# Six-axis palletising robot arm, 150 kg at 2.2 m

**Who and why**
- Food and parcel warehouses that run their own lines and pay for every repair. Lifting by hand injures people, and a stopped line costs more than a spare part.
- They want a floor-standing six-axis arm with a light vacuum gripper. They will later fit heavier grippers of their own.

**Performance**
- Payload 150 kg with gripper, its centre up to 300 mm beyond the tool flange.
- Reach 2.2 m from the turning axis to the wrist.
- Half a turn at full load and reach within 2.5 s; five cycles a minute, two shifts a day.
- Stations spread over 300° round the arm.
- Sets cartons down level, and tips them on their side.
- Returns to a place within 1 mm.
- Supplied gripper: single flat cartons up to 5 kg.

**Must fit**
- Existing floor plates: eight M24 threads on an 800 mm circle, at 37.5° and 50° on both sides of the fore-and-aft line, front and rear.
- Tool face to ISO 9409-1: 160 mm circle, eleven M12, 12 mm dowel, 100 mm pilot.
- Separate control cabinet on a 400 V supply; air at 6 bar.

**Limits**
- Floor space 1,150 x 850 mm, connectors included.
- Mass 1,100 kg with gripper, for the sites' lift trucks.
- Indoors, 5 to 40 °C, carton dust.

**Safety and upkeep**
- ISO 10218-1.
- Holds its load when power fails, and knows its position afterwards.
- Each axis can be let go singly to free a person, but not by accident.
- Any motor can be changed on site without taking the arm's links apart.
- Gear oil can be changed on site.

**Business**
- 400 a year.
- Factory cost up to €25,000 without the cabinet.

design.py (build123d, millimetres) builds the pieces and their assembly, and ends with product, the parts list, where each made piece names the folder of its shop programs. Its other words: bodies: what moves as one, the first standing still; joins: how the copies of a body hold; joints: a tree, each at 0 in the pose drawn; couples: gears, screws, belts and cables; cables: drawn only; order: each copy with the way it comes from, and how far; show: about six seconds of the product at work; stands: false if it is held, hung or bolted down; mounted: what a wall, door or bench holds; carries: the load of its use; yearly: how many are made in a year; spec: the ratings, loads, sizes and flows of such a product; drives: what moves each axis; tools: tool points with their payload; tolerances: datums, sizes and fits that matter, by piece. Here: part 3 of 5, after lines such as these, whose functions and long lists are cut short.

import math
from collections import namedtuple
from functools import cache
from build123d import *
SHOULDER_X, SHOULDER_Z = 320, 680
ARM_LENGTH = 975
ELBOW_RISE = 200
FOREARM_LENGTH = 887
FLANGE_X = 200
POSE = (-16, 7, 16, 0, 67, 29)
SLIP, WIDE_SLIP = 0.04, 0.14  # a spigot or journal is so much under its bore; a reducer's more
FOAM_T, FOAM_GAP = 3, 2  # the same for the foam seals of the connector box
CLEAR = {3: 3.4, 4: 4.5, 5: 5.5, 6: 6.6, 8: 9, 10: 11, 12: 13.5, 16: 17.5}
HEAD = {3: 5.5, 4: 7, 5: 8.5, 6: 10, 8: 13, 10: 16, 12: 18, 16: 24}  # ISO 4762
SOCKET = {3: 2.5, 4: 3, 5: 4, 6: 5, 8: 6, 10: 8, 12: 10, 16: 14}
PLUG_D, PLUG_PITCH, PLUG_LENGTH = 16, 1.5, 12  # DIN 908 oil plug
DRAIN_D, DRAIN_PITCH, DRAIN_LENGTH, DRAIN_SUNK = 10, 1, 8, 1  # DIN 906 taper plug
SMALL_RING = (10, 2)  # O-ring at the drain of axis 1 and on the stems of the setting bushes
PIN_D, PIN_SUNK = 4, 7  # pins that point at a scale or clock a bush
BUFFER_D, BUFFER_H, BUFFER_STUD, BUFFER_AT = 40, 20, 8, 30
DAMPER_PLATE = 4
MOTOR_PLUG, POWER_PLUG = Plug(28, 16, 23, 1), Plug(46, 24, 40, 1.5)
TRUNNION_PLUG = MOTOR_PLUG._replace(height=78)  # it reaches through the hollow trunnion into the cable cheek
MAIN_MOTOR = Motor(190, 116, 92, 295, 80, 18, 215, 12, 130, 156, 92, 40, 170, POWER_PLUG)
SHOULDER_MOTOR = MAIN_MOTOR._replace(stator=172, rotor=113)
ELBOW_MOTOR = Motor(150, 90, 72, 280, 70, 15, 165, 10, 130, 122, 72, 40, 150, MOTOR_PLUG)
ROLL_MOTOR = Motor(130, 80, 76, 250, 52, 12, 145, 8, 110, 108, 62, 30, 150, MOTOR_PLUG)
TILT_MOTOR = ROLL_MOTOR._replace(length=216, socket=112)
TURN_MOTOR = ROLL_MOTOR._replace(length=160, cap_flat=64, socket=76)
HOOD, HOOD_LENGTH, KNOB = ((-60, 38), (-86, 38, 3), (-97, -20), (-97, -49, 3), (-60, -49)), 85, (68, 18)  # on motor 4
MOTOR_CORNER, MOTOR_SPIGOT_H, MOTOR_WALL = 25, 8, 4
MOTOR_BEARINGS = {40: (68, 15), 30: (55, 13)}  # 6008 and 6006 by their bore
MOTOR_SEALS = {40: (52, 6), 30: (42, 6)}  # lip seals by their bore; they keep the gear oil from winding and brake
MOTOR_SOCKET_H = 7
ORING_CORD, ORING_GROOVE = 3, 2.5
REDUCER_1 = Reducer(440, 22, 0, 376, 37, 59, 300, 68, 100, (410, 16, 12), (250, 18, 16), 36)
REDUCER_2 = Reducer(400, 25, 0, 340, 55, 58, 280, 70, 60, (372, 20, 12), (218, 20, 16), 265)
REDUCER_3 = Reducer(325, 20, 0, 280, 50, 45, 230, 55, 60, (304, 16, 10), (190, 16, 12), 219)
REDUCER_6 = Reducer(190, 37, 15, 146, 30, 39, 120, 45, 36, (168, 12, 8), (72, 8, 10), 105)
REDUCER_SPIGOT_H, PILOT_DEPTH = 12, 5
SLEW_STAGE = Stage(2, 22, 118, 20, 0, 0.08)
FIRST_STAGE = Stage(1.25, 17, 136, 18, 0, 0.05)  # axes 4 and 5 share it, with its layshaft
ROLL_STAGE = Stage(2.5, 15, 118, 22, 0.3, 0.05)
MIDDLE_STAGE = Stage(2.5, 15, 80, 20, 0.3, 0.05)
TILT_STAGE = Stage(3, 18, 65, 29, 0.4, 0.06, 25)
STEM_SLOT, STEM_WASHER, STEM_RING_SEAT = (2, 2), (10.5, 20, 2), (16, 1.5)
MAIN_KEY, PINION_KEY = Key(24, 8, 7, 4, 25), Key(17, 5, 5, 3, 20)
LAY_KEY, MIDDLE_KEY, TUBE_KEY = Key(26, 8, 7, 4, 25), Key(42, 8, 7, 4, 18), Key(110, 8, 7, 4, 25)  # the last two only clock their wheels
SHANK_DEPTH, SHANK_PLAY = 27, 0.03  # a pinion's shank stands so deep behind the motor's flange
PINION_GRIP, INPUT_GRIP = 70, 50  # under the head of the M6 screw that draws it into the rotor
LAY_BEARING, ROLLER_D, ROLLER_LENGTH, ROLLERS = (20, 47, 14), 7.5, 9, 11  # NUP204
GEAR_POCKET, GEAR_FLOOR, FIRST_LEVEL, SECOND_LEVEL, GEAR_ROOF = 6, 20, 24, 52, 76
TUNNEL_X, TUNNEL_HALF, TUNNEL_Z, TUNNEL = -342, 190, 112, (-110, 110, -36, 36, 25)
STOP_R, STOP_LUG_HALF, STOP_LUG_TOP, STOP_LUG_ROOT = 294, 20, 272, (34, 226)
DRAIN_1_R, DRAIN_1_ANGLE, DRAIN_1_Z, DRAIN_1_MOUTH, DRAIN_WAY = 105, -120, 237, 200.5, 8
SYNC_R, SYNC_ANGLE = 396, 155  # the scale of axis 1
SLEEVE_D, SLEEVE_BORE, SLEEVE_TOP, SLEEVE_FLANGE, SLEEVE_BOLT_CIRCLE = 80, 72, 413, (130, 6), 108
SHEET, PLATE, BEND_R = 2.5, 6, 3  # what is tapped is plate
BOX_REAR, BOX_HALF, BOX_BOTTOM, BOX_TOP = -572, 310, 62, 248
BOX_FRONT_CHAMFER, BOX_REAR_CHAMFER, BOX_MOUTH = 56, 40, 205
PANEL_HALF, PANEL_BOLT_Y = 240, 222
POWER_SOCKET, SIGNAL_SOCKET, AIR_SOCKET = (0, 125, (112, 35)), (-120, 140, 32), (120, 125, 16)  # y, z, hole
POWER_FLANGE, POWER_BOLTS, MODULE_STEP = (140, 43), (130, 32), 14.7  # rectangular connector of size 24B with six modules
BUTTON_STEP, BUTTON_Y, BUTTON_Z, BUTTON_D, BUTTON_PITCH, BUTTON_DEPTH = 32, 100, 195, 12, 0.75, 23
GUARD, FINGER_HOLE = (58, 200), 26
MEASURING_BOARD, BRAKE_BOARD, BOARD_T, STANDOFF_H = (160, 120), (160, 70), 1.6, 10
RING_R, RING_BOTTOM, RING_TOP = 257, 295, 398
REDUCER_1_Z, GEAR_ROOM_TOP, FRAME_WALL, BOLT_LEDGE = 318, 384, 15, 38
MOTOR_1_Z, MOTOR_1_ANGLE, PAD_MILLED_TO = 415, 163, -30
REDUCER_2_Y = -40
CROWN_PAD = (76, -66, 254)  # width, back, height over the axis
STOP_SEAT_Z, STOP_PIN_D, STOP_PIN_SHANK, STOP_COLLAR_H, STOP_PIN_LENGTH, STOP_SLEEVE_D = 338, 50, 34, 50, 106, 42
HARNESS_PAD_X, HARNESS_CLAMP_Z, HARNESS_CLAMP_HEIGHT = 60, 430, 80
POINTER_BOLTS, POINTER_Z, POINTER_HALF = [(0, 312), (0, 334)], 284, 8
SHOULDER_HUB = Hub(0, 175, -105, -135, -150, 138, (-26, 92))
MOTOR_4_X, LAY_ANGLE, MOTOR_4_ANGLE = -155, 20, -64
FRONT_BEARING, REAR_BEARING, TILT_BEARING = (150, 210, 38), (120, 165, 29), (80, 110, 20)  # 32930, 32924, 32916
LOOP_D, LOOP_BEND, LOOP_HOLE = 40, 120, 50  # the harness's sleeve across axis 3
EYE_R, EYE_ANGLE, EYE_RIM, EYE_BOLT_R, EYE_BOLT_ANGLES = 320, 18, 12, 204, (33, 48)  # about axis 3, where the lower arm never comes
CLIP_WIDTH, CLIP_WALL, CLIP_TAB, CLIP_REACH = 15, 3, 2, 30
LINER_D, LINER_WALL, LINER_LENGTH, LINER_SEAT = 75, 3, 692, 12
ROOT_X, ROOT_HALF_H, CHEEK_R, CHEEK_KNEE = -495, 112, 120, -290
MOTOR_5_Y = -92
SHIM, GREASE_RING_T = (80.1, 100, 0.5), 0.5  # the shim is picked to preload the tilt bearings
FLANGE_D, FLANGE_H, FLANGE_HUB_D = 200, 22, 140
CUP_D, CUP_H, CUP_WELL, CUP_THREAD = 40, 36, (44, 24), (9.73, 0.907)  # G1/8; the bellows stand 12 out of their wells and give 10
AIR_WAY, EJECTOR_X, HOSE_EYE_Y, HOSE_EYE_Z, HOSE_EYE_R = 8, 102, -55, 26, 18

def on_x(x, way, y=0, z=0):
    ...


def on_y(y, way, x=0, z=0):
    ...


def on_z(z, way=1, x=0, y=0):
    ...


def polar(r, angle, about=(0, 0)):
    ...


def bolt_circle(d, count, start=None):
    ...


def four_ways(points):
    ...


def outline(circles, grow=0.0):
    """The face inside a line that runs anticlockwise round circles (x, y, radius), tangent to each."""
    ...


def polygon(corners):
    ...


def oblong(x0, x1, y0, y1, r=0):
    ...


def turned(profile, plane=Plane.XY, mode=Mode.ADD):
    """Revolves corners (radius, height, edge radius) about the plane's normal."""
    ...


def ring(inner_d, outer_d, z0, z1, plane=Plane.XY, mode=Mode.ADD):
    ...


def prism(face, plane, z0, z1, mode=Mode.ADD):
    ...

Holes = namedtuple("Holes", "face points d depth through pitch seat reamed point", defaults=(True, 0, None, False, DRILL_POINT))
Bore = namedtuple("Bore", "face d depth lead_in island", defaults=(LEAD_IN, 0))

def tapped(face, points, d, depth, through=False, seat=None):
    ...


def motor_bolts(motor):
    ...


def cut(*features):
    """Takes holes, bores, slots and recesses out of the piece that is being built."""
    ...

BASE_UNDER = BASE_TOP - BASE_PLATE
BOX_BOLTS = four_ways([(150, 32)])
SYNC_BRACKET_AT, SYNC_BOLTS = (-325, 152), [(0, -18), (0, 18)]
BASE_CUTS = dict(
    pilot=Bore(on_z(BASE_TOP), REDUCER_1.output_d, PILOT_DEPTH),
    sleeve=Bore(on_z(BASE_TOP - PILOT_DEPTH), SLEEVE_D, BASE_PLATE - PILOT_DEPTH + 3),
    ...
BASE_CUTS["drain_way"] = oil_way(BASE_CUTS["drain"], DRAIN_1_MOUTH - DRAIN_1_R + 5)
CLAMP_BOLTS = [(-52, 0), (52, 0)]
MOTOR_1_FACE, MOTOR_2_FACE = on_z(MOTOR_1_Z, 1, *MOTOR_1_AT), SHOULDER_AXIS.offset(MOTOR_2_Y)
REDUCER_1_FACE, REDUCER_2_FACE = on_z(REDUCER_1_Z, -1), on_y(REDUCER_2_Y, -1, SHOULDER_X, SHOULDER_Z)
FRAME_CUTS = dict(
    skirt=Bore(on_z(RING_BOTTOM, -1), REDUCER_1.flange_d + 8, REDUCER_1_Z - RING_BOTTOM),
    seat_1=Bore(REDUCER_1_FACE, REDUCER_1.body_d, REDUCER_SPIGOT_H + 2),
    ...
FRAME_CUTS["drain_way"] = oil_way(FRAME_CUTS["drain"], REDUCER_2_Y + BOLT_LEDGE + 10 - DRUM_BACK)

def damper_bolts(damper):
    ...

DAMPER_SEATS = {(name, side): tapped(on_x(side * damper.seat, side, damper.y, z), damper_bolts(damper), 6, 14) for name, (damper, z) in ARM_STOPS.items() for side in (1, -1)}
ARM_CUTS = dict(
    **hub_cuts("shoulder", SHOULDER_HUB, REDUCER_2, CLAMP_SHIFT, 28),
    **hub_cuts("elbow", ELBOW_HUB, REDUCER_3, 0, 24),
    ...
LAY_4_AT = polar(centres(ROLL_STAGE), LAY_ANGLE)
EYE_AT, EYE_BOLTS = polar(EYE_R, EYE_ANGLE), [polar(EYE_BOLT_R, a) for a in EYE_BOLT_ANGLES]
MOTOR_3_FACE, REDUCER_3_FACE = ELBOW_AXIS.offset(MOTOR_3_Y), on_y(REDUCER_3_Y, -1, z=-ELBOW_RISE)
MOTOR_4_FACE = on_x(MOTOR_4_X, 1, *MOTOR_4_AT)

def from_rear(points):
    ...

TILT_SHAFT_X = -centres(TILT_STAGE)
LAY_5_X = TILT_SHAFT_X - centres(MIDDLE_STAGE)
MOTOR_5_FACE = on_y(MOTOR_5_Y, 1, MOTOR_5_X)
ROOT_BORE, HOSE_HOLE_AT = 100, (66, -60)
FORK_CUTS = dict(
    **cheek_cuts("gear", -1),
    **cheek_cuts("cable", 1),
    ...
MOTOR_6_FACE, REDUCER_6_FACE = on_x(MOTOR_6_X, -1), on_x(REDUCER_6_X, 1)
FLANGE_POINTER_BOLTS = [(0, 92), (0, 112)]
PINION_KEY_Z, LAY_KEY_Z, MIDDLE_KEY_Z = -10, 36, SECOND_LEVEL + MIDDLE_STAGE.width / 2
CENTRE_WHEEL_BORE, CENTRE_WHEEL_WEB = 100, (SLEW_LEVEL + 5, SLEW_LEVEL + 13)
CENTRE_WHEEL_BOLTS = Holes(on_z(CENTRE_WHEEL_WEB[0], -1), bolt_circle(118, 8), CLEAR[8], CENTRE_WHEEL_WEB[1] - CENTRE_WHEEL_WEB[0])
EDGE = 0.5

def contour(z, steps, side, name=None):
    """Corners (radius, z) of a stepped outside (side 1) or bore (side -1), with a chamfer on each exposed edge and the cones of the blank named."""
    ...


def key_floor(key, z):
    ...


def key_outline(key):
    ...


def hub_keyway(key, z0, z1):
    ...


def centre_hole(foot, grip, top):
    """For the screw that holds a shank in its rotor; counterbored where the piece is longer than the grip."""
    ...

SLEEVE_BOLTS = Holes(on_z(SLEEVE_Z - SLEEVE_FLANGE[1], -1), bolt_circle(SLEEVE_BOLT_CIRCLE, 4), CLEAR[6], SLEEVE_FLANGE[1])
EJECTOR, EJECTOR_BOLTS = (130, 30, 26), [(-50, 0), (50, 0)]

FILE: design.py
# ======== Sheet metal: connector box, brackets, clamps and scales

def box_plan(inset):
    """Corners of the connector box, from one edge of its rear opening round the front to the other."""
    slant = inset * math.tan(math.radians(22.5))
    half = [(BOX_REAR + inset, BOX_MOUTH), (BOX_REAR + inset, BOX_HALF - BOX_REAR_CHAMFER - slant), (BOX_REAR + BOX_REAR_CHAMFER + slant, BOX_HALF - inset),
            (TUNNEL_X - BOX_FRONT_CHAMFER - slant, BOX_HALF - inset), (TUNNEL_X - inset, BOX_HALF - BOX_FRONT_CHAMFER - slant)]
    return [(x, -y) for x, y in half] + half[::-1]


def box_outline(inset=0):
    return polygon([(x, y, BEND_R + SHEET) for x, y in box_plan(inset)[1:-1]])


def board_holes(size):
    return four_ways([(size[0] / 2 - 5, size[1] / 2 - 5)]) + [(0, size[1] / 2 - 5), (0, 5 - size[1] / 2)]


def socket_bolts(socket):
    return four_ways([(socket[2] / 2 - 1, socket[2] / 2 - 1)])


BOX_FLOOR_Z, BOX_RIM_Z, BOX_MIDDLE = BOX_BOTTOM + PLATE, BOX_TOP - SHEET - FOAM_GAP - PLATE, (BOX_REAR + TUNNEL_X) / 2
MEASURING_BOARD_AT, BRAKE_BOARD_AT, BATTERY_AT = (on_z(BOX_FLOOR_Z, 1, BOX_MIDDLE, y) for y in (-175, 190, -85))
BATTERY, BATTERY_BOLTS = (104, 36, 36), [(-60, 0), (60, 0)]
EARTH_Y, EARTH_LUG, EARTH_WASHER, BOX_CLAMP_X = 125, (5.3, 12, 1), (5.3, 10, 1), TUNNEL_X - 19
EARTH_BAR_AT, EARTH_BAR, EARTH_BAR_FOOT = on_z(BOX_FLOOR_Z, 1, BOX_MIDDLE, 80), (52, 10, 14), 6
EARTH_BAR_BOLTS, EARTH_BAR_WAYS = [(-32, 0), (32, 0)], [(10 * k, EARTH_BAR[2] / 2) for k in range(-2, 3)]
LID_BOLTS = [(BOX_MIDDLE + x, y) for x, y in four_ways([(TUNNEL_X - BOX_MIDDLE - 17, y) for y in (85, 220)]) + [(0, BOX_HALF - 17), (0, 17 - BOX_HALF)]]
PANEL_X = BOX_REAR - FOAM_GAP
PANEL = on_x(PANEL_X - PLATE, -1)
PANEL_OUTLINE = oblong(-PANEL_HALF, PANEL_HALF, BOX_BOTTOM, BOX_RIM_Z + PLATE, 5)
PANEL_BOLTS = from_rear([(side * PANEL_BOLT_Y, z) for side in (1, -1) for z in (BOX_BOTTOM + 25, BOX_TOP - 25)])
PLATE_EARTH, SCREEN_EARTH = (-55, 88), (-160, 112)
BUTTON_ROW = [(0, BUTTON_STEP * (k - 2.5)) for k in range(6)]
BUTTONS = from_rear([(BUTTON_Y + y, BUTTON_Z) for _, y in BUTTON_ROW])
PANEL_CUTS = dict(
    bolts=Holes(PANEL, PANEL_BOLTS, CLEAR[5], PLATE),
    buttons=Holes(PANEL, BUTTONS, BUTTON_D + 0.4, PLATE),
    signal=Holes(PANEL, from_rear([SIGNAL_SOCKET[:2]]), SIGNAL_SOCKET[2], PLATE),
    air=Holes(PANEL, from_rear([AIR_SOCKET[:2]]), AIR_SOCKET[2], PLATE, pitch=1),
    power_bolts=tapped(on_x(PANEL_X - PLATE, -1, *POWER_SOCKET[:2]), four_ways([(POWER_BOLTS[0] / 2, POWER_BOLTS[1] / 2)]), 4, PLATE, True),
    signal_bolts=tapped(on_x(PANEL_X - PLATE, -1, *SIGNAL_SOCKET[:2]), socket_bolts(SIGNAL_SOCKET), 4, PLATE, True),
    guard=tapped(Plane((PANEL_X - PLATE, BUTTON_Y, BUTTON_Z), x_dir=(0, 0, 1), z_dir=(-1, 0, 0)), four_ways([(GUARD[0] / 2 - 9, 2 * BUTTON_STEP)]), 4, PLATE, True),
    earth=tapped(on_x(PANEL_X, 1, *PLATE_EARTH), [(0, 0)], 5, PLATE, True),
    screens=tapped(on_x(PANEL_X, 1, *SCREEN_EARTH), [(0, 0)], 5, PLATE, True),
)

FLOOR_CUTS = dict(
    measuring=tapped(MEASURING_BOARD_AT, board_holes(MEASURING_BOARD), 3, PLATE, True),
    brake=tapped(BRAKE_BOARD_AT, board_holes(BRAKE_BOARD), 3, PLATE, True),
    battery=tapped(BATTERY_AT, BATTERY_BOLTS, 4, PLATE, True),
    clamp=tapped(on_z(BOX_FLOOR_Z, 1, BOX_CLAMP_X).rotated((0, 0, 90)), CLAMP_BOLTS, 6, PLATE, True),
    earth=tapped(on_z(BOX_FLOOR_Z), [(BOX_MIDDLE, EARTH_Y)], 5, PLATE, True),
    earth_bar=tapped(EARTH_BAR_AT, EARTH_BAR_BOLTS, 4, PLATE, True),
    weep=Holes(on_z(BOX_FLOOR_Z), [(BOX_MIDDLE, 0)], PLATE, PLATE),
)
RIM_WIDTH, RIM_BOLTS = 28, tapped(on_z(BOX_RIM_Z + PLATE), LID_BOLTS, 5, PLATE, True)
WALL_BOLTS = Holes(on_x(BOX_REAR + SHEET, 1), from_rear(PANEL_BOLTS), CLEAR[5], SHEET)
LID_HOLES = Holes(on_z(BOX_TOP), LID_BOLTS, CLEAR[5], SHEET)

# A folded strip: its middle line lies in the plane, and it reaches from z0 to z1 along the plane's normal.
Strip = namedtuple("Strip", "line plane z0 z1")
SYNC_SHELF, SYNC_HEIGHT, CLAMP_HEIGHT, CLAMP_HALF = 78, 148, 52, 37
BOX_WALL = Strip(box_plan(SHEET / 2), Plane.XY, BOX_FLOOR_Z, BOX_RIM_Z)
SYNC_BRACKET = Strip([(12, SHEET / 2), (-14, SHEET / 2), (-14, SYNC_SHELF), (-88, SYNC_SHELF), (-88, SYNC_HEIGHT), (-110, SYNC_HEIGHT)], Plane.XZ, -43, 27)
SYNC_SCALE_Z = BASE_CUTS["sync"].face.origin.Z + SYNC_SHELF + SHEET / 2
SYNC_POINTER = Strip([(RING_R + SHEET / 2, POINTER_BOLTS[1][1] + 11), (RING_R + SHEET / 2, POINTER_Z), (SYNC_R - 6, POINTER_Z), (SYNC_R - 6, SYNC_SCALE_Z + 3)], Plane.XZ, -POINTER_HALF, POINTER_HALF)


def bridge(foot, half, height, width):
    return Strip([(-foot, SHEET / 2), (-half, SHEET / 2), (-half, height), (half, height), (half, SHEET / 2), (foot, SHEET / 2)], Plane.XZ, -width / 2, width / 2)


CABLE_CLAMP, HARNESS_CLAMP = (bridge(64, CLAMP_HALF, height, 24) for height in (CLAMP_HEIGHT, HARNESS_CLAMP_HEIGHT))
HARNESS_BRIDGE = bridge(64, CLAMP_HALF, HARNESS_CLAMP_HEIGHT, LOOP_HOLE + 20)
BRIDGE_HOLE, EYE_HOLE = Holes(on_z(HARNESS_CLAMP_HEIGHT + SHEET / 2), [(0, 0)], LOOP_HOLE, SHEET), Holes(on_z(PLATE), [EYE_AT], LOOP_HOLE, PLATE)
GUARD_BOLTS = Holes(on_z(PLATE), PANEL_CUTS["guard"].points, CLEAR[4], PLATE)
SOCKET_PLATE = [(45, 0, 4), (45, 48, 4), (-55, 48, 6), (-55, 98, 4), (-195, 100, 30), (-244, 66, 24), (-226, 4, 24), (-70, 0)]
SOCKET_PLATE_T, SOCKET_PLATE_Y, SOCKET_PLATE_BOLTS, CAP_AT = 10, 165, [(-25, 24), (25, 24)], (-199, 56)
CAP_HOLE = Holes(on_z(SOCKET_PLATE_T), [CAP_AT], 25, SOCKET_PLATE_T, pitch=1.5)  # for the socket of a dress pack
SCALE, SCALE_TICKS, TICK_DEPTH, TICK_WIDTH = (40, 12, 1), [(4 * k, 8 if k == 0 else 5) for k in range(-4, 5)], 0.3, 0.15


def fold(strip):
    line, sides = [Vector(p) for p in strip.line], []
    for side in (1, -1):
        corners = []
        for k, here in enumerate(line):
            come = (line[max(k, 1)] - line[max(k, 1) - 1]).normalized()
            go = (line[k + 1] - here).normalized() if k + 1 < len(line) else come
            at = here + Vector(-come.Y - go.Y, come.X + go.X) * (side * SHEET / 2 / (1 + come.dot(go)))
            turn = come.cross(go).Z * side
            corners.append((at.X, at.Y, 0 if abs(turn) < 1e-6 else BEND_R + SHEET * (turn < 0)))
        sides += corners[::side]
    prism(polygon(sides), strip.plane, strip.z0, strip.z1)


def make_box_wall():
    front = on_x(TUNNEL_X - SHEET, -1, z=TUNNEL_Z)
    with BuildPart() as wall:
        fold(BOX_WALL)
        prism(outline(oblong(*TUNNEL), 3), front, -SHEET, 0, Mode.SUBTRACT)
        cut(Holes(front, BOX_BOLTS, CLEAR[8], SHEET), WALL_BOLTS)
    return wall.part


def make_box_floor():
    with BuildPart() as floor:
        prism(box_outline(), Plane.XY, BOX_BOTTOM, BOX_FLOOR_Z)
        cut(*FLOOR_CUTS.values())
    return floor.part


def box_frame(z0, z1):
    prism(box_outline(), Plane.XY, z0, z1)
    prism(box_outline(RIM_WIDTH), Plane.XY, z0, z1, Mode.SUBTRACT)
    prism(outline(oblong(BOX_MIDDLE, BOX_CLAMP_X + 13, -70, 70, 3)), Plane.XY, z0, z1, Mode.SUBTRACT)  # over the cable clamp


def make_box_rim():
    with BuildPart() as rim:
        box_frame(BOX_RIM_Z, BOX_RIM_Z + PLATE)
        cut(RIM_BOLTS)
    return rim.part


def make_lid_gasket():
    with BuildPart() as foam:
        box_frame(0, FOAM_T)
        cut(Holes(on_z(FOAM_T), LID_BOLTS, CLEAR[5], FOAM_T))
    return foam.part


def make_plate_gasket():
    with BuildPart() as foam:
        prism(outline(PANEL_OUTLINE), Plane.XY, 0, FOAM_T)
        prism(outline(oblong(-BOX_MOUTH, BOX_MOUTH, BOX_FLOOR_Z + 2, BOX_RIM_Z - 2, 5)), Plane.XY, 0, FOAM_T, Mode.SUBTRACT)
        cut(Holes(on_z(FOAM_T), WALL_BOLTS.points, CLEAR[5], FOAM_T))
    return foam.part


def make_box_lid():
    with BuildPart() as lid:
        prism(box_outline(), Plane.XY, BOX_TOP - SHEET, BOX_TOP)
        cut(LID_HOLES)
    return lid.part


def make_connector_plate():
    with BuildPart() as plate:
        prism(outline(PANEL_OUTLINE), Plane.YZ, PANEL_X - PLATE, PANEL_X)
        with BuildSketch(PANEL_CUTS["power_bolts"].face):
            RectangleRounded(*POWER_SOCKET[2], 3)
        extrude(amount=-PLATE, mode=Mode.SUBTRACT)
        cut(*PANEL_CUTS.values())
    return plate.part


def make_sync_bracket():
    with BuildPart() as bracket:
        fold(SYNC_BRACKET)
        cut(Holes(on_z(SHEET), SYNC_BOLTS, CLEAR[6], SHEET))
    return bracket.part


def make_sync_pointer():
    """Its edge is read on the scale of axis 1."""
    with BuildPart() as pointer:
        fold(SYNC_POINTER)
        cut(Holes(on_x(RING_R + SHEET, 1), POINTER_BOLTS, CLEAR[6], SHEET))
    return pointer.part


def make_flange_pointer():
    heel, tip = FLANGE_POINTER_BOLTS[0][1] - 8, FLANGE_X - FLANGE_H - SCALE[2] - 0.5
    with BuildPart() as pointer:
        prism(polygon([(-6, heel, 2), (6, heel, 2), (6, tip - 10), (0, tip, 0.6), (-6, tip - 10)]), Plane.XY, 0, SHEET)
        cut(Holes(on_z(SHEET), FLANGE_POINTER_BOLTS, CLEAR[4], SHEET))
    return pointer.part


def make_button_guard():
    """Each brake release button lies 4 mm deep in a well: a gloved finger presses it, a boot or a carton doesn't."""
    with BuildPart() as guard:
        with BuildSketch():
            RectangleRounded(*GUARD, 6)
        extrude(amount=PLATE)
        cut(GUARD_BOLTS, Holes(on_z(PLATE), BUTTON_ROW, FINGER_HOLE, PLATE))
    return guard.part


def clamp_bridge(strip, *holes):
    with BuildPart() as clamp:
        fold(strip)
        cut(Holes(on_z(SHEET), CLAMP_BOLTS, CLEAR[6], SHEET), *holes)
    return clamp.part


def make_cable_clamp():
    return clamp_bridge(CABLE_CLAMP)


def make_harness_clamp():
    return clamp_bridge(HARNESS_CLAMP)


def make_harness_bridge():
    """It holds the harness on axis 3 where it leaves the lower arm."""
    return clamp_bridge(HARNESS_BRIDGE, BRIDGE_HOLE)


def make_harness_eye():
    """It leads the harness through the lower arm's plane, and carries the loop round with the elbow."""
    with BuildPart() as eye:
        prism(outline([(*EYE_BOLTS[0], 10), (*EYE_AT, LOOP_HOLE / 2 + EYE_RIM), (*EYE_BOLTS[1], 10)]), Plane.XY, 0, PLATE)
        cut(EYE_HOLE, Holes(on_z(PLATE), EYE_BOLTS, CLEAR[6], PLATE))
    return eye.part


def make_socket_plate():
    top = on_z(SOCKET_PLATE_T)
    with BuildPart() as plate:
        prism(polygon(SOCKET_PLATE), Plane.XY, 0, SOCKET_PLATE_T)
        prism(outline([(-160, 52, 5), (-75, 52, 5)]), Plane.XY, 0, SOCKET_PLATE_T, Mode.SUBTRACT)  # slot for cable straps
        cut(Holes(top, SOCKET_PLATE_BOLTS, CLEAR[8], SOCKET_PLATE_T), Holes(top, [(-156, 80)], 14, SOCKET_PLATE_T), CAP_HOLE)
    return plate.part


def make_calibration_scale():
    length, width, thick = SCALE
    with BuildPart() as plate:
        prism(outline(oblong(-length / 2, length / 2, -width / 2, width / 2, 1)), Plane.XY, 0, thick)
        with BuildSketch(on_z(thick)):
            for x, tick in SCALE_TICKS:
                with Locations((x, 1 + (tick - width) / 2)):
                    Rectangle(TICK_WIDTH, tick)
        extrude(amount=-TICK_DEPTH, mode=Mode.SUBTRACT)
    return plate.part


# ======== Boards

def bare_board(size):
    with BuildPart() as board:
        with BuildSketch():
            Rectangle(*size)
            with Locations(*board_holes(size)):
                Circle(1.6, mode=Mode.SUBTRACT)
        extrude(amount=BOARD_T)
    return board.part


def make_measuring_board():
    return bare_board(MEASURING_BOARD)


def make_brake_board():
    return bare_board(BRAKE_BOARD)


# ======== Bought: servo motors

def motor_section(motor, half, flat):
    """A square with its corners hollowed for the screws."""
    notch = motor_bolts(motor)[0][0] - HEAD[motor.bolt] / 2 - 3
    quarter = [Vector(half, flat / 2), Vector(notch, notch), Vector(flat / 2, half)]
    return polygon([(*tuple(p.rotate(Axis.Z, a))[:2], 2) for a in range(0, 360, 90) for p in quarter])


def motor_key(motor):
    return MAIN_KEY if motor.shaft == MAIN_MOTOR.shaft else PINION_KEY


def motor_levels(motor):
    """Where the winding's room starts and ends, and where the housing ends."""
    width, end = MOTOR_BEARINGS[motor.shaft][1], motor.length - motor.cap
    return width + 2, end - width - 2, end


def motor_socket(motor):
    return on_z(motor.socket, -1, -81, -33) if motor is ROLL_MOTOR else on_x(-motor.square / 2, -1, z=motor.socket)


def motor_ports(motor):
    """The socket's thread, and on motor 2 two holes for a bracket."""
    ports = [Holes(motor_socket(motor), [(0, 0)], motor.plug.thread, MOTOR_SOCKET_H + 1, pitch=motor.plug.pitch)]
    if motor is SHOULDER_MOTOR:
        ports.append(tapped(on_y(-motor.square / 2, -1, z=SOCKET_PLATE_Y), SOCKET_PLATE_BOLTS, 8, 13, True))
    return ports


def motor_seal_seat(motor):
    return Bore(on_z(-MOTOR_SPIGOT_H, -1), *MOTOR_SEALS[motor.shaft], EDGE)


def o_ring_groove(spigot):
    ring(spigot - 2 * ORING_GROOVE, spigot, -6, -2, mode=Mode.SUBTRACT)


def make_motor_housing(motor):
    half, (front, rear, end) = motor.square / 2, motor_levels(motor)
    with BuildPart() as housing:
        prism(outline(oblong(-half, half, -half, half, MOTOR_CORNER)), Plane.XY, 0, motor.flange)
        prism(motor_section(motor, half, motor.flat), Plane.XY, motor.flange, end)
        turned([(0, 0), (motor.spigot / 2 - SLIP / 2, 0), (motor.spigot / 2 - SLIP / 2, -MOTOR_SPIGOT_H, 1), (0, -MOTOR_SPIGOT_H)])
        if motor is ROLL_MOTOR:
            prism(polygon(HOOD), Plane.XY, motor.socket, end)
        o_ring_groove(motor.spigot)
        ring(0, motor.shaft + 1, -MOTOR_SPIGOT_H, end, mode=Mode.SUBTRACT)
        ring(0, MOTOR_BEARINGS[motor.shaft][0] - 8, -1, end - 1, mode=Mode.SUBTRACT)
        ring(0, MOTOR_BEARINGS[motor.shaft][0], 0, end - 2, mode=Mode.SUBTRACT)
        ring(0, motor.stator, front, rear, mode=Mode.SUBTRACT)
        cut(Holes(on_z(motor.flange), motor_bolts(motor), CLEAR[motor.bolt], motor.flange), motor_seal_seat(motor), *motor_ports(motor))
    return housing.part


def make_motor_stator(motor):
    front, rear, _ = motor_levels(motor)
    with BuildPart() as stator:
        ring(motor.rotor + 2, motor.stator, front + 16, rear - 16)
        turned([(motor.rotor / 2 + 4, front + 2, 5), (motor.stator / 2 - 5, front + 2, 5), (motor.stator / 2 - 5, rear - 2, 5), (motor.rotor / 2 + 4, rear - 2, 5)])  # winding heads
    return stator.part


ROTOR_THREAD = tapped(on_z(SHANK_DEPTH, -1), [(0, 0)], 6, 13)


def make_motor_rotor(motor):
    (front, rear, end), key = motor_levels(motor), motor_key(motor)
    nose = -MOTOR_SPIGOT_H - 2
    with BuildPart() as rotor:
        turned([(0, nose), *contour(nose, [(motor.shaft, front - 2), (motor.shaft + 6, front + 16), (motor.rotor, rear - 16), (motor.shaft + 6, rear), (motor.shaft, motor.length - 8)], 1), (0, motor.length - 8)])
        ring(0, key.shaft, nose, SHANK_DEPTH, mode=Mode.SUBTRACT)
        hub_keyway(key, nose, SHANK_DEPTH)
        cut(ROTOR_THREAD)
    return rotor.part


def make_motor_bearing(motor):
    outside, width = MOTOR_BEARINGS[motor.shaft]
    with BuildPart() as bearing:
        ring(motor.shaft + SLIP, outside, 0, width)
    return bearing.part


def make_motor_seal(motor):
    return make_lip_seal(motor.shaft, *MOTOR_SEALS[motor.shaft])


def make_motor_brake(motor):
    end = motor_levels(motor)[2]
    with BuildPart() as brake:
        ring(motor.shaft + 1, motor.stator - 6, end, motor.length - 26)
        ring(motor.stator - 24, motor.stator, end + 5, end + 9, mode=Mode.SUBTRACT)  # the friction disc, between armature and flange
    return brake.part


def make_motor_resolver(motor):
    with BuildPart() as resolver:
        ring(motor.shaft + 1, motor.shaft + 28, motor.length - 26, motor.length - 9)
    return resolver.part


def make_motor_cap(motor):
    end = motor_levels(motor)[2]
    with BuildPart() as cap:
        prism(motor_section(motor, motor.square / 2 - 1, motor.cap_flat), Plane.XY, end, motor.length)
        if motor is ROLL_MOTOR:
            prism(polygon(HOOD), Plane.XY, end, motor.socket + HOOD_LENGTH)
            turned([(0, motor.length), (KNOB[0] / 2, motor.length), (KNOB[0] / 2, motor.length + KNOB[1], 3), (0, motor.length + KNOB[1])])
        ring(0, motor.stator, end, motor.length - MOTOR_WALL, mode=Mode.SUBTRACT)
    return cap.part


def make_o_ring(spigot):
    with BuildPart() as o_ring:
        with Locations((0, 0, -4)):
            Torus((spigot - 2 * ORING_GROOVE + ORING_CORD) / 2, ORING_CORD / 2)
    return o_ring.part


def make_motor_plug(size):
    with BuildPart() as plug:
        ring(0, size.thread, -MOTOR_SOCKET_H, 0)
        turned([(0, 0), (size.d / 2, 0), (size.d / 2, size.height, 2), (0, size.height)])
    return plug.part


# ======== Bought: cycloidal reducers

def reducer_inside(reducer):
    """Bore, outside and width of the main bearings, and the levels at which they start."""
    width = round(0.055 * reducer.output_d)
    return round(0.93 * reducer.output_d), round(1.05 * reducer.output_d), width, (5 - reducer.rear, reducer.front - 9 - width)


def reducer_case_holes(reducer):
    circle, count, bolt = reducer.case_bolts
    grip = reducer.flange_h - reducer.sunk
    return Holes(on_z(grip), bolt_circle(circle, count), CLEAR[bolt], grip, seat=(HEAD[bolt] + 1, reducer.sunk) if reducer.sunk else None)


def reducer_output_holes(reducer):
    circle, count, bolt = reducer.output_bolts
    return tapped(on_z(reducer.output_z), bolt_circle(circle, count), bolt, 2 * bolt - 1, True)


def reducer_posts(reducer, play=0):
    """The carrier's three posts and the three crankshafts between them."""
    circle = (reducer.bore + reducer_inside(reducer)[0]) / 2
    return Holes(on_z(reducer.front), bolt_circle(circle, 6), (circle - reducer.bore) * 0.6 + play, reducer.front + reducer.rear)


def make_reducer_case(reducer):
    bore, outside, width, (rear, front) = reducer_inside(reducer)
    with BuildPart() as case:
        steps = [(round(0.955 * reducer.body_d) - 1, -REDUCER_SPIGOT_H), (reducer.body_d - WIDE_SLIP, 0), (reducer.flange_d, reducer.flange_h), (reducer.body_d, reducer.front)]
        turned([(outside / 2, -reducer.rear), *contour(-reducer.rear, steps, 1), (outside / 2, reducer.front)])
        ring((bore + outside) / 2 + 2, outside + 2, rear + width, front)  # the ring of pins
        o_ring_groove(reducer.body_d)
        cut(reducer_case_holes(reducer))
    return case.part


def make_reducer_carrier(reducer):
    bore, _, width, (rear, front) = reducer_inside(reducer)
    posts = reducer_posts(reducer)
    with BuildPart() as carrier:
        turned([(0, rear - 3), *contour(rear - 3, [(reducer.output_d - 4, rear), (bore, front + width), (reducer.output_d - WIDE_SLIP, reducer.output_z)], 1), (0, reducer.output_z)])
        ring(0, reducer.output_d, rear + width, front, mode=Mode.SUBTRACT)
        for x, y in posts.points:
            ring(0, posts.d, rear + width, front, on_z(0, 1, x, y))
        ring(0, reducer.bore, rear - 3, reducer.output_z if reducer is REDUCER_1 else front, mode=Mode.SUBTRACT)
        cut(reducer_output_holes(reducer))
        cut(Holes(on_z(reducer.output_z), [(reducer.output_bolts[0] / 2, 0)], 8, 12))
        if reducer is REDUCER_1:  # the oil leaves through it into the base
            cut(Holes(on_z(reducer.output_z), [polar(DRAIN_1_R, -DRAIN_1_ANGLE)], DRAIN_WAY, reducer.output_z - front))
    return carrier.part


def make_reducer_bearing(reducer):
    bore, outside, width, _ = reducer_inside(reducer)
    with BuildPart() as bearing:
        ring(bore + SLIP, outside, 0, width)
    return bearing.part


def make_reducer_seal(reducer):
    return make_lip_seal(reducer.output_d - WIDE_SLIP, reducer_inside(reducer)[1], 8)


def disc_thickness(reducer):
    _, _, width, (rear, front) = reducer_inside(reducer)
    return (front - rear - width) / 2


def make_reducer_disc(reducer):
    bore, outside, _, _ = reducer_inside(reducer)
    with BuildPart() as disc:
        ring(reducer.bore + 4, (bore + outside) / 2, 1, disc_thickness(reducer) - 1)
        ring(reducer.bore + 4, bore - 4, 0.25, disc_thickness(reducer) - 0.25)
        cut(reducer_posts(reducer, SLIP))
    return disc.part


INPUT_1_TOP = CENTRE_WHEEL_WEB[1] - (MOTOR_1_Z - REDUCER_1_Z)
INPUT_1_HOLES = tapped(on_z(INPUT_1_TOP, -1), CENTRE_WHEEL_BOLTS.points, 8, 10, True)


def make_hollow_input():
    _, _, width, (rear, front) = reducer_inside(REDUCER_1)
    with BuildPart() as gear:
        ring(SLEEVE_D + 4, REDUCER_1.bore - 0.1, INPUT_1_TOP, front + width)
        ring(SLEEVE_D + 4, REDUCER_1.bore + 3, rear + width + 0.1, front - 0.1)  # its teeth
        ring(SLEEVE_D + 4, 136, INPUT_1_TOP, INPUT_1_TOP + INPUT_1_HOLES.depth)
        ring(SLEEVE_D + 4, CENTRE_WHEEL_BORE - SLIP, INPUT_1_TOP - 6, INPUT_1_TOP)
        cut(INPUT_1_HOLES)
    return gear.part


def make_reducer_input(reducer, motor, gap):
    """The input gear on its keyed shank; gap lies between the motor's flange and the reducer's."""
    (_, _, width, (rear, _)), key = reducer_inside(reducer), motor_key(motor)
    with BuildPart() as gear:
        ring(0, key.shaft - SHANK_PLAY, -gap - SHANK_DEPTH, rear)
        ring(0, reducer.bore - 0.1, rear - 3, rear + width)  # its teeth
        prism(key_outline(key), key_floor(key, PINION_KEY_Z - gap), 0, key.height)
        cut(centre_hole(-gap - SHANK_DEPTH, INPUT_GRIP, rear + width))
    return gear.part


# ======== Bought: bearings, seals and fasteners

def make_taper_cup(bore, outside, width):
    """Outer ring of a taper roller bearing, its back on z = 0."""
    r, wall = outside / 2, (outside - bore) / 2
    with BuildPart() as cup:
        turned([(r - 0.34 * wall, 0), (r, 0, 1), (r, 0.8 * width), (r - 0.14 * wall, 0.8 * width)])
    return cup.part


def make_taper_cone(bore, outside, width):
    """Inner ring with its row of rollers, its back on z = width."""
    r, wall = outside / 2 - SLIP / 2, (outside - bore) / 2
    with BuildPart() as cone:
        turned([(bore / 2, 0.5), (bore / 2 + 0.3 * wall, 0.5), (r - 0.315 * wall, 0.1 * width), (r - 0.14 * wall, 0.8 * width), (bore / 2 + 0.55 * wall, 0.86 * width),
                (bore / 2 + 0.55 * wall, width), (bore / 2, width, 1)])
    return cone.part


def make_roller_bearing_inner_ring():
    """With its rollers."""
    bore, outside, width = LAY_BEARING
    with BuildPart() as inner:
        ring(bore, bore + ROLLER_D, 0, width, Plane.XY.rotated((0, 0, 180 / ROLLERS)))
        with Locations((0, 0, width / 2)), PolarLocations((bore + outside) / 4, ROLLERS):
            Cylinder(ROLLER_D / 2, ROLLER_LENGTH)
    return inner.part


def make_roller_bearing_outer_ring():
    bore, outside, width = LAY_BEARING
    rib = (width - ROLLER_LENGTH - SLIP) / 2
    with BuildPart() as outer:
        ring(outside - ROLLER_D - 2, outside, 0, width)
        ring(0, (bore + outside) / 2 + ROLLER_D + SLIP, rib, width - rib, mode=Mode.SUBTRACT)
    return outer.part


def make_ring(inner_d, outer_d, width):
    with BuildPart() as plain:
        ring(inner_d, outer_d, 0, width)
    return plain.part


def make_grease_ring():
    """It is clamped on the back of a taper bearing's cone, z = 0, and its rim runs at the face of the cup."""
    _, outside, width = TILT_BEARING
    r, rim = outside / 2 - 1, SLIP - 0.2 * width
    with BuildPart() as shield:
        turned([(SHIM[0] / 2, 0), (r - GREASE_RING_T, 0), (r - GREASE_RING_T, rim), (r, rim), (r, GREASE_RING_T), (SHIM[0] / 2, GREASE_RING_T)])
    return shield.part


def make_small_o_ring():
    with BuildPart() as o_ring:
        Torus(sum(SMALL_RING) / 2, SMALL_RING[1] / 2)
    return o_ring.part


def make_lip_seal(shaft, outside, width):
    """The air side lies on z = 0; it is drawn free: the lip inside the shaft's size, the case 0.2 over the bore's."""
    r, wall = shaft / 2, (outside + 0.2 - shaft) / 2
    with BuildPart() as seal:
        turned([(r + a * wall, b * width) for a, b in ((0.25, 0), (1, 0), (1, 1), (0.75, 1), (0.72, 0.3), (0.4, 0.3), (0.4, 0.95), (0.25, 0.95), (-0.12, 0.72), (0.22, 0.3))])
    return seal.part


@cache
def make_cap_screw(d, length):
    with BuildPart() as screw:
        turned([(0, -length), (0.4 * d, -length), (d / 2, 0.1 * d - length), (d / 2, 0), (HEAD[d] / 2, 0), (HEAD[d] / 2, 0.9 * d), (HEAD[d] / 2 - 0.1 * d, d), (0, d)])
        with BuildSketch(on_z(d)):
            RegularPolygon(SOCKET[d] / 2, 6, major_radius=False)
        extrude(amount=-0.55 * d, mode=Mode.SUBTRACT)
    return screw.part


@cache
def make_dowel(d, length):
    with BuildPart() as pin:
        ring(0, d, 0, length)
        chamfer(pin.edges().filter_by(GeomType.CIRCLE), d / 10)
    return pin.part


def make_key(key):
    with BuildPart() as piece:
        prism(key_outline(key), Plane.XY, 0, key.height)
    return piece.part


def make_shaft_nut(size):
    thread, outside, height, _ = size
    with BuildPart() as nut:
        turned([(thread / 2, 0), (outside / 2 - 6, 0), (outside / 2, 4), (outside / 2, height), (thread / 2, height)])
        with PolarLocations(outside / 2, 4):
            Box(10, 12, 2 * height, mode=Mode.SUBTRACT)
    return nut.part


def hexagon(across, z0, z1, mode=Mode.ADD):
    prism(polygon([polar(across / math.sqrt(3), 60 * k) for k in range(6)]), Plane.XY, z0, z1, mode)


def make_oil_plug():
    with BuildPart() as plug:
        ring(0, PLUG_D, -PLUG_LENGTH, 0)
        ring(0, 21, 0, 4)
        hexagon(8, -4, 4, Mode.SUBTRACT)
    return plug.part


def make_drain_plug():
    with BuildPart() as plug:
        ring(0, DRAIN_D, -DRAIN_LENGTH, 0)
        hexagon(5, -4, 0, Mode.SUBTRACT)
    return plug.part


def damper_layer(damper, z0, z1, hole):
    with BuildPart() as layer:
        with BuildSketch(on_z(z0)):
            RectangleRounded(damper.width, damper.length, 3)
            with Locations(*damper_bolts(damper)):
                Circle(hole / 2, mode=Mode.SUBTRACT)
        extrude(amount=z1 - z0)
    return layer.part


def make_damper_plate(damper):
    return damper_layer(damper, 0, DAMPER_PLATE, CLEAR[6])


def make_damper_pad(damper):
    return damper_layer(damper, DAMPER_PLATE, damper.height, HEAD[6] + 1)


def make_buffer():
    with BuildPart() as buffer:
        turned([(0, -10), (BUFFER_STUD / 2, -10), (BUFFER_STUD / 2, 0), (BUFFER_D / 2, 0), (BUFFER_D / 2, BUFFER_H, 2), (0, BUFFER_H)])
    return buffer.part


# ======== Bought: electrics and vacuum

def make_harness_grommet():
    mouth = on_x(TUNNEL_X - SHEET, 1, z=TUNNEL_Z)
    with BuildPart() as grommet:
        prism(outline(oblong(*TUNNEL), 6), mouth, -3, 0)
        prism(outline(oblong(*TUNNEL), 0.8), mouth, 0, 22)
        prism(outline(oblong(*TUNNEL), -5), mouth, -3, 22, Mode.SUBTRACT)
    return grommet.part


def make_hose_grommet():
    d = FORK_CUTS["hose"].d
    with BuildPart() as grommet:
        ring(d - 5, d + 6, 0, 2)
        ring(d - 5, d + 0.7, -14, 0)
    return grommet.part


def make_sleeve_grommet():
    with BuildPart() as grommet:
        ring(LOOP_D + 1, LOOP_HOLE + 8, 0, 3)
        ring(LOOP_D + 1, LOOP_HOLE + 1, -8, 0)
    return grommet.part


def make_sleeve_clip():
    """The tab is long enough for a straight driver to pass the loop."""
    r = LOOP_D / 2 + CLIP_WALL
    with BuildPart() as clip:
        prism(outline(oblong(-CLIP_WIDTH / 2, CLIP_WIDTH / 2, -CLIP_WIDTH / 2, CLIP_REACH)), Plane.XY, 0, CLIP_TAB)
        ring(LOOP_D, 2 * r, -CLIP_WIDTH / 2, CLIP_WIDTH / 2, on_x(0, 1, CLIP_REACH, r))
        cut(Holes(on_z(CLIP_TAB), [(0, 0)], CLEAR[6], CLIP_TAB))
    return clip.part


def make_liner_grommet():
    with BuildPart() as grommet:
        ring(LINER_D - 0.6, ROOT_BORE + 10, 0, 3)
        ring(LINER_D - 0.6, ROOT_BORE + 2, -LINER_SEAT, 0)
    return grommet.part


def make_standoff():
    with BuildPart() as standoff:
        hexagon(5.5, 0, STANDOFF_H)
        ring(0, 3, -6, 0)
        ring(0, 3, STANDOFF_H - 7, STANDOFF_H, mode=Mode.SUBTRACT)
    return standoff.part


def make_panel_socket(socket):
    d = socket[2]
    with BuildPart() as shell:
        prism(outline(oblong(-d / 2 - 5, d / 2 + 5, -d / 2 - 5, d / 2 + 5, 5)), Plane.XY, 0, 4)
        ring(0, d - 1, -20, 24)
        ring(0, d - 7, 8, 24, mode=Mode.SUBTRACT)
        prism(outline(oblong(d / 2 - 6, d / 2 - 2, -1.5, 1.5)), Plane.XY, 8, 24)  # the key
        cut(Holes(on_z(4), socket_bolts(socket), CLEAR[4], 4))
    return shell.part


def make_power_socket():
    length, width = POWER_SOCKET[2]
    with BuildPart() as shell:
        with BuildSketch():
            RectangleRounded(*POWER_FLANGE, 4)
        extrude(amount=4)
        with BuildSketch():
            RectangleRounded(length + 8, width + 8, 4)
        extrude(amount=28)
        with BuildSketch(on_z(28)):
            RectangleRounded(length, width, 2)
        extrude(amount=-16, mode=Mode.SUBTRACT)
        with BuildSketch():  # the frame with its modules
            RectangleRounded(length - 2, width - 1, 3)
        extrude(amount=-20)
        cut(Holes(on_z(4), PANEL_CUTS["power_bolts"].points, CLEAR[4], 4))
    return shell.part


def make_earth_bar():
    length, width, height = EARTH_BAR
    with BuildPart() as block:
        prism(outline([(*p, width / 2) for p in EARTH_BAR_BOLTS]), Plane.XY, 0, EARTH_BAR_FOOT)
        Box(length, width, height, align=(Align.CENTER, Align.CENTER, Align.MIN))
        cut(Holes(on_z(EARTH_BAR_FOOT), EARTH_BAR_BOLTS, CLEAR[4], EARTH_BAR_FOOT), Holes(on_y(-width / 2, -1), EARTH_BAR_WAYS, 6, width))
    return block.part


def make_blanking_cap():
    with BuildPart() as cap:
        ring(0, CAP_HOLE.d, -SOCKET_PLATE_T - 6, 0)
        turned([(0, 0), (28, 0), (28, 14, 3), (0, 14)])
    return cap.part


def make_air_inlet():
    with BuildPart() as inlet:
        hexagon(19, 0, 6)
        ring(0, AIR_SOCKET[2], -14, 18)
        ring(0, 6, -14, 18, mode=Mode.SUBTRACT)
    return inlet.part


def make_release_button():
    with BuildPart() as button:
        turned([(0, -18), (5, -18), (5, -12), (BUTTON_D / 2, -12), (BUTTON_D / 2, 0), (7, 0), (7, 1.5, 0.8), (4.5, 1.5), (4.5, 1.8), (0, 1.8)])
        with Locations((-2.5, 0, 2.5 - BUTTON_DEPTH), (2.5, 0, 2.5 - BUTTON_DEPTH)):
            Box(0.5, 2.2, 5)
    return button.part


def make_nut(d, across, height):
    with BuildPart() as nut:
        hexagon(across, 0, height)
        ring(0, d, 0, height, mode=Mode.SUBTRACT)
    return nut.part


def make_battery():
    length, width, height = BATTERY
    with BuildPart() as pack:
        prism(outline(oblong(-length / 2, length / 2, -width / 2, width / 2, 5)), Plane.XY, 0, height)
        prism(outline([(*p, 7) for p in BATTERY_BOLTS]), Plane.XY, 0, 4)
        cut(Holes(on_z(4), BATTERY_BOLTS, CLEAR[4], 4))
    return pack.part


def make_ejector():
    length, width, height = EJECTOR
    with BuildPart() as ejector:
        prism(outline(oblong(-length / 2, length / 2, -width / 2, width / 2, 2)), Plane.XY, 0, height)
        cut(Holes(on_z(height), EJECTOR_BOLTS, CLEAR[4], height), Holes(on_z(0, -1), [(0, 0)], AIR_WAY, height / 2))
    return ejector.part


def make_cup_fitting():
    with BuildPart() as fitting:
        hexagon(14, 0, 5)
        ring(0, CUP_THREAD[0], -7.5, 0)
        ring(0, 8, 5, 12)
        ring(0, 4, -7.5, 12, mode=Mode.SUBTRACT)
    return fitting.part


def make_suction_cup():
    folds, wall = [(6.4, 5), (6.4, 12), (18.4, 19), (18.4, 20), (11, 27), (CUP_D / 2, CUP_H)], 2.4
    with BuildPart() as cup:
        turned(folds + [(r - wall, z) for r, z in reversed(folds)])
    return cup.part


# ======== Where the links stand

BASE = Rot(0, 0, -90)
FRAME = BASE * Rot(0, 0, POSE[0])
ARM = FRAME * Pos(SHOULDER_X, 0, SHOULDER_Z) * Rot(0, POSE[1], 0)
ELBOW = ARM * Pos(0, 0, ARM_LENGTH) * Rot(0, POSE[2], 0) * Pos(0, 0, ELBOW_RISE)
TUBE = ELBOW * Rot(POSE[3], 0, 0) * on_x(0, 1).location
WRIST = ELBOW * Rot(POSE[3], 0, 0) * Pos(FOREARM_LENGTH, 0, 0)
TILT = WRIST * Rot(0, POSE[4], 0)
SPINDLE = TILT * on_x(0, 1).location * Rot(0, 0, POSE[5])
TOOL = SPINDLE * Pos(0, 0, FLANGE_X)
LINKS = {"base": BASE, "frame": FRAME, "lower arm": ARM, "elbow": ELBOW, "wrist": WRIST, "tilt": TILT, "tool": TOOL}
GEAR_CHEEK, CABLE_CHEEK = (WRIST * on_y(0, side).location for side in (-1, 1))
LINER_MOUTH = WRIST * Pos(ROOT_X + FORK_CUTS["pilot"].depth, 0)
OVER = Rot(180, 0, 0)


def in_mesh(stage, wheel, centre):
    """Where the pinion of a stage stands: on centre, with a gap toward a tooth of its wheel."""
    at = (wheel.inverse() * centre).position
    bearing = math.degrees(math.atan2(at.Y, at.X))
    return wheel * Pos(at) * Rot(0, 0, bearing * (1 + stage.wheel / stage.pinion) + 180 + 180 / stage.pinion)


CENTRE_WHEEL = FRAME * on_z(MOTOR_1_Z, -1).location

PINION_1 = in_mesh(SLEW_STAGE, CENTRE_WHEEL, FRAME * MOTOR_1_FACE.location)
TUBE_WHEEL = TUBE * on_z(MOTOR_4_X, -1).location
LAYSHAFT_4 = in_mesh(ROLL_STAGE, TUBE_WHEEL, ELBOW * Pos(MOTOR_4_X, *LAY_4_AT))
PINION_4 = in_mesh(FIRST_STAGE, LAYSHAFT_4, ELBOW * MOTOR_4_FACE.location)
TILT_WHEEL, CABLE_TRUNNION = (TILT * on_y(0, side).location for side in (-1, 1))
TILT_SHAFT = in_mesh(TILT_STAGE, TILT_WHEEL, WRIST * Pos(TILT_SHAFT_X, MOTOR_5_Y))
LAYSHAFT_5 = in_mesh(MIDDLE_STAGE, TILT_SHAFT, WRIST * Pos(LAY_5_X, MOTOR_5_Y))
PINION_5 = in_mesh(FIRST_STAGE, LAYSHAFT_5, WRIST * MOTOR_5_FACE.location)

# Bought drive units: sizes, kilograms and rating
MOTORS = {
    "Main motor": (MAIN_MOTOR, 24, "5 kW, 24 N m, 13 A, 3500 rpm at most"),
    "Shoulder motor": (SHOULDER_MOTOR, 32, "7.5 kW, 36 N m, 23 A, 4000 rpm at most"),
    "Elbow motor": (ELBOW_MOTOR, 18, "4 kW, 17 N m, 9 A, 3400 rpm at most"),
    "Roll motor": (ROLL_MOTOR, 13, "3 kW, 14.3 N m, 7 A, 3000 rpm at most"),
    "Tilt motor": (TILT_MOTOR, 10, "2 kW, 9.5 N m, 5 A, 3400 rpm at most"),
    "Turn motor": (TURN_MOTOR, 7, "1.2 kW, 4.6 N m, 3 A, 4000 rpm at most"),
}
REDUCERS = {"Slew reducer": (REDUCER_1, 80), "Shoulder reducer": (REDUCER_2, 80), "Elbow reducer": (REDUCER_3, 44), "Turn reducer": (REDUCER_6, 10)}
PLUGS = {POWER_PLUG: "Power plug", MOTOR_PLUG: "Motor plug", TRUNNION_PLUG: "Trunnion plug"}
# Each axis's motor: its kind, the link that carries it, its seat, and how far its socket is turned round
Servo = namedtuple("Servo", "name link seat turn")
SERVOS = {
    1: Servo("Main motor", "frame", FRAME * MOTOR_1_FACE.location, 90),
    2: Servo("Shoulder motor", "frame", FRAME * MOTOR_2_FACE.location, 0),
    3: Servo("Elbow motor", "elbow", ELBOW * MOTOR_3_FACE.location, 0),
    4: Servo("Roll motor", "elbow", ELBOW * MOTOR_4_FACE.location, 90),
    5: Servo("Tilt motor", "wrist", WRIST * MOTOR_5_FACE.location, 0),
    6: Servo("Turn motor", "tilt", TILT * MOTOR_6_FACE.location, 180),
}


def plug_size(axis):
    return TRUNNION_PLUG if axis == 6 else MOTORS[SERVOS[axis].name][0].plug


def plug_seat(axis):
    servo = SERVOS[axis]
    return servo.seat * Rot(0, 0, servo.turn) * motor_socket(MOTORS[servo.name][0]).location


# ======== Assembly, step by step. A copy comes in along its own z axis unless another way is named.

PLACES, BODIES, JOINS, DRIVEN_BY = {}, {link: [] for link in LINKS}, [], {}
ABOVE, BELOW, AHEAD, BEHIND = (0, 0, 1), (0, 0, -1), (1, 0, 0), (-1, 0, 0)


def spot(frame, *at):
    return [round(c, 3) for c in (frame * Pos(*at)).position]


def way(frame, toward=ABOVE):
    return [round(c, 7) for c in (frame * Pos(*toward)).position - frame.position]


def last(name):
    return f"{name}-{len(PLACES[name])}"


def place(name, body, frame, **joins):
    PLACES.setdefault(name, []).append(frame)
    BODIES.setdefault(body, []).append(last(name))
    JOINS.extend([last(name), other, kind] for kind, other in joins.items())
    return last(name)


def put(copies, frame=None, travel=0, toward=ABOVE):
    return {"put": copies, "from": way(frame, toward), "travel": travel} if travel else {"put": copies}


def fit(name, body, frame, travel=0, toward=ABOVE, **joins):
    return put([place(name, body, frame, **joins)], frame, travel, toward)


def fill(name, body, frame, holes, lift=0, travel=60, **joins):
    """One copy in each hole of a pattern, lifted so far off its face."""
    face = frame * holes.face.location
    return put([place(name, body, face * Pos(*p, lift), **joins) for p in holes.points], face, travel)


def screws(size, body, frame, holes, lift=0, travel=120):
    return fill(f"Screw {size}", body, frame, holes, lift, travel)


def group(name, steps, frame, travel, toward=ABOVE):
    return {"group": name, "steps": steps}, put([f"@{name}"], frame, travel, toward)


def pin_step(length, body, frame, hole, into):
    return fill(f"Dowel {PIN_D}x{length}", body, frame, hole, 0.5 - hole.depth, press=into)


def clocking_step(link, slot, reducer):
    """The dowel is pressed into the reducer's carrier; the link's slot comes over it."""
    return fit("Dowel 8x20", link, LINKS[link] * slot.face.location * Pos(0, 0, 0.5 - slot.depth), 60, BELOW, press=f"{reducer} carrier-1")


def bush_steps(link, frame, cuts, name, into):
    return pin_step(10, link, frame, cuts[f"{name}_pin"], into), fit("Eccentric bush", link, frame * cuts[f"{name}_flange"].face.location, 80)


def setting_steps(cuts):
    floor = ELBOW * cuts["lay_ring"].face.location
    return [
        fit("Small O-ring", "elbow", floor * Pos(0, 0, -STEM_RING_SEAT[1] / 2), 80),
        fit("Setting bush", "elbow", floor, 100),
        fill("Washer M10", "elbow", ELBOW, cuts["lay_stem"], 0, 30),
        fill("Nut M10", "elbow", ELBOW, cuts["lay_stem"], STEM_WASHER[2], 30),
    ]


def drain_step(link, port):
    return fill("Drain plug", link, LINKS[link], port, -DRAIN_SUNK)


def key_step(key, body, shaft, z):
    return fit(f"Key {key.width}x{key.height}x{key.length}", body, shaft * key_floor(key, z).location, 30)


def taper_bearing(name, seat, outer, inner, housing):
    return put([place(f"{name} cup", outer, seat, press=housing), place(f"{name} cone", inner, seat)], seat, 120)


def roller_bearing(shaft, body, link, frame, level, toward):
    at = frame * Pos(0, 0, level)
    return put([place("Roller bearing inner ring", body, at, press=shaft), place("Roller bearing outer ring", link, at)], at, 60, toward)


def reducer_unit(name, case_link, case, carrier_link, carrier):
    reducer = REDUCERS[name][0]
    _, _, width, levels = reducer_inside(reducer)
    return [
        place(f"{name} case", case_link, case),
        place(f"{name} O-ring", case_link, case),
        place(f"{name} carrier", carrier_link, carrier),
        place(f"{name} seal", case_link, case * on_z(reducer.front, -1).location),
        *(place(f"{name} bearing", case_link, case * Pos(0, 0, z)) for z in levels),
        *(place(f"{name} disc", carrier_link, carrier * Pos(0, 0, levels[0] + width + k * disc_thickness(reducer))) for k in (0, 1)),
    ]


def motor_steps(axis, size, pinion, pinion_at, travel=200):
    """A motor goes in with its pinion, or with its reducer's input gear, keyed and screwed into the rotor."""
    name, link, seat, turn = SERVOS[axis]
    motor, case, rotor, made = MOTORS[name][0], seat * Rot(0, 0, turn), f"rotor {axis}", pinion.endswith("pinion")
    unit = [place(f"{name} {part}", link, case) for part in ("housing", "stator", "brake", "resolver", "cap", "O-ring")]
    unit += [place(f"{name} bearing", link, case * Pos(0, 0, z)) for z in (0, motor_levels(motor)[1])]
    seal = motor_seal_seat(motor)
    unit.append(place(f"{name} seal", link, case * seal.face.offset(-seal.depth).location))
    unit.append(place(f"{name} rotor", rotor, pinion_at * OVER if made else seat))
    DRIVEN_BY[axis] = [last(f"{name} stator"), last(f"{name} rotor")]
    grip = PINION_GRIP if made else INPUT_GRIP
    steps = group(f"motor {axis}", [
        fit(pinion, rotor, pinion_at),
        *([key_step(motor_key(motor), rotor, pinion_at, PINION_KEY_Z)] if made else []),
        put(unit, seat, 80),
        fit(f"Screw M6x{grip + 10}", rotor, seat * ROTOR_THREAD.face.offset(grip).location, 140),
    ], seat, travel)
    return [*steps, screws(size, link, seat, Holes(on_z(motor.flange), motor_bolts(motor), motor.bolt, motor.flange), travel=motor.length + 40)]


def plug_step(axis, travel=30):
    return fit(PLUGS[plug_size(axis)], SERVOS[axis].link, plug_seat(axis), travel)


def layshaft_steps(axis, link, frame):
    body = f"layshaft {axis}"
    return group(body, [
        fit("Layshaft", body, frame),
        key_step(LAY_KEY, body, frame, LAY_KEY_Z),
        fit("First wheel", body, frame, 70, BELOW, press=last("Layshaft")),
        roller_bearing(last("Layshaft"), body, link, frame, GEAR_POCKET, BELOW),
    ], frame, 160)


def scale_step(link, frame, on):
    return fit("Calibration scale", link, frame, 10, glue=on)


def clamp_steps(link, holes, size="M6x12", travel=150, name="Cable clamp"):
    # The harness is strapped to this bridge with cable ties, which aren't drawn
    return fit(name, link, LINKS[link] * holes.face.location, travel), screws(size, link, LINKS[link], holes, SHEET)


def earth_steps(link, holes):
    frame, under = LINKS[link], EARTH_LUG[2]
    return fill("Earth lug", link, frame, holes, 0, 220), fill("Washer M5", link, frame, holes, under, 220), screws("M5x8", link, frame, holes, under + EARTH_WASHER[2], 220)


def pedestal_steps():
    """Built upside down in a turning stand, so that the screws go in from above. Then a crane sets it on its feet, slung by the holes in their tips."""
    case, pin = FRAME * REDUCER_1_FACE.location, FRAME * on_z(STOP_SEAT_Z, -1, STOP_R).location
    return [
        put([*reducer_unit("Slew reducer", "frame", case, "base", BASE * REDUCER_1_FACE.location), place("Slew reducer input", "centre wheel", case)]),
        fit("Small seal", "base", case * on_z(REDUCER_1.output_z - 2, -1).location, 60, BELOW, press="Slew reducer carrier-1"),
        clocking_step("base", BASE_CUTS["dowel"], "Slew reducer"),
        fit("Centre wheel", "centre wheel", CENTRE_WHEEL, 60, BELOW),
        screws("M8x16", "centre wheel", CENTRE_WHEEL, CENTRE_WHEEL_BOLTS),
        fit("Frame", "frame", FRAME, 200),
        screws("M12x45", "frame", case, reducer_case_holes(REDUCER_1)),
        fit("Small seal", "frame", FRAME * on_z(MOTOR_1_Z - PILOT_DEPTH, -1).location, 60, BELOW, press="Frame-1"),
        fit("Stop pin", "frame", pin, 120),
        screws("M8x65", "frame", FRAME, FRAME_CUTS["pin_bolt"]),
        fit("Stop sleeve", "frame", pin * Pos(0, 0, STOP_COLLAR_H), 80, press="Stop pin-1"),
        *group("base", [
            fit("Base", "base", BASE),
            fill("Small O-ring", "base", BASE, BASE_CUTS["sump"], BASE_CUTS["sump"].seat[1] / 2),
            drain_step("base", BASE_CUTS["drain"]),
        ], BASE, 200, BELOW),
        screws("M16x50", "base", BASE, BASE_CUTS["bolts"]._replace(face=on_z(BASE_UNDER, -1)), travel=300),
        fit("Cable sleeve", "base", BASE, 450, BELOW),
        screws("M6x16", "base", BASE, SLEEVE_BOLTS, travel=300),
        *earth_steps("base", BASE_CUTS["earth"]),
    ]


def slew_steps():
    return [
        *group("pedestal", pedestal_steps(), BASE, 0),
        *clamp_steps("frame", FRAME_CUTS["clamp"], name="Harness clamp"),
        *motor_steps(1, "M12x35", "Slew pinion", PINION_1),
        plug_step(1),
        fit("Sync pointer", "frame", FRAME * Rot(0, 0, SYNC_ANGLE), 60, AHEAD),
        screws("M6x12", "frame", FRAME, FRAME_CUTS["pointer"], SHEET),
    ]


def damper_steps():
    for (name, _), holes in DAMPER_SEATS.items():
        seat = ARM * holes.face.location
        plate = place(f"{name} damper plate", "lower arm", seat)
        yield put([plate, place(f"{name} damper pad", "lower arm", seat, glue=plate)], seat, 150)
        yield screws("M6x16", "lower arm", ARM, holes, DAMPER_PLATE)


def shoulder_steps():
    case, plate_bolts = FRAME * REDUCER_2_FACE.location, motor_ports(SHOULDER_MOTOR)[1]
    plate, crown = SERVOS[2].seat * plate_bolts.face.location, FRAME * Pos(SHOULDER_X, 0, SHOULDER_Z + CROWN_PAD[2])
    return [
        *group("shoulder reducer", [
            put(reducer_unit("Shoulder reducer", "frame", case, "lower arm", ARM * on_y(REDUCER_2_Y, -1).location)),
            clocking_step("lower arm", ARM_CUTS["shoulder_dowel"], "Shoulder reducer"),
        ], case, 260),
        screws("M12x45", "frame", case, reducer_case_holes(REDUCER_2)),
        drain_step("frame", FRAME_CUTS["drain"]),
        *motor_steps(2, "M12x35", "Shoulder reducer input", case),
        plug_step(2),
        fit("Socket plate", "frame", plate, 100),
        screws("M8x20", "frame", SERVOS[2].seat, plate_bolts, SOCKET_PLATE_T),
        fill("Blanking cap", "frame", plate, CAP_HOLE),
        *(fill("Oil plug", "frame", FRAME, FRAME_CUTS[ports]) for ports in ("oil_1", "oil_2")),
        scale_step("frame", crown * Pos(0, CROWN_PAD[1] + 9), "Frame-1"),
        *group("lower arm", [  # it hangs from the crane by the hole through its middle
            fit("Lower arm", "lower arm", ARM),
            *(pin_step(length, "lower arm", ARM, ARM_CUTS[index], "Lower arm-1") for index, length in (("index_2", 24), ("index_3", 40))),
            *damper_steps(),
        ], case, 200),
        screws("M16x50", "lower arm", ARM, ARM_CUTS["shoulder_bolts"]._replace(face=on_y(SHOULDER_HUB.seat, -1))),
    ]
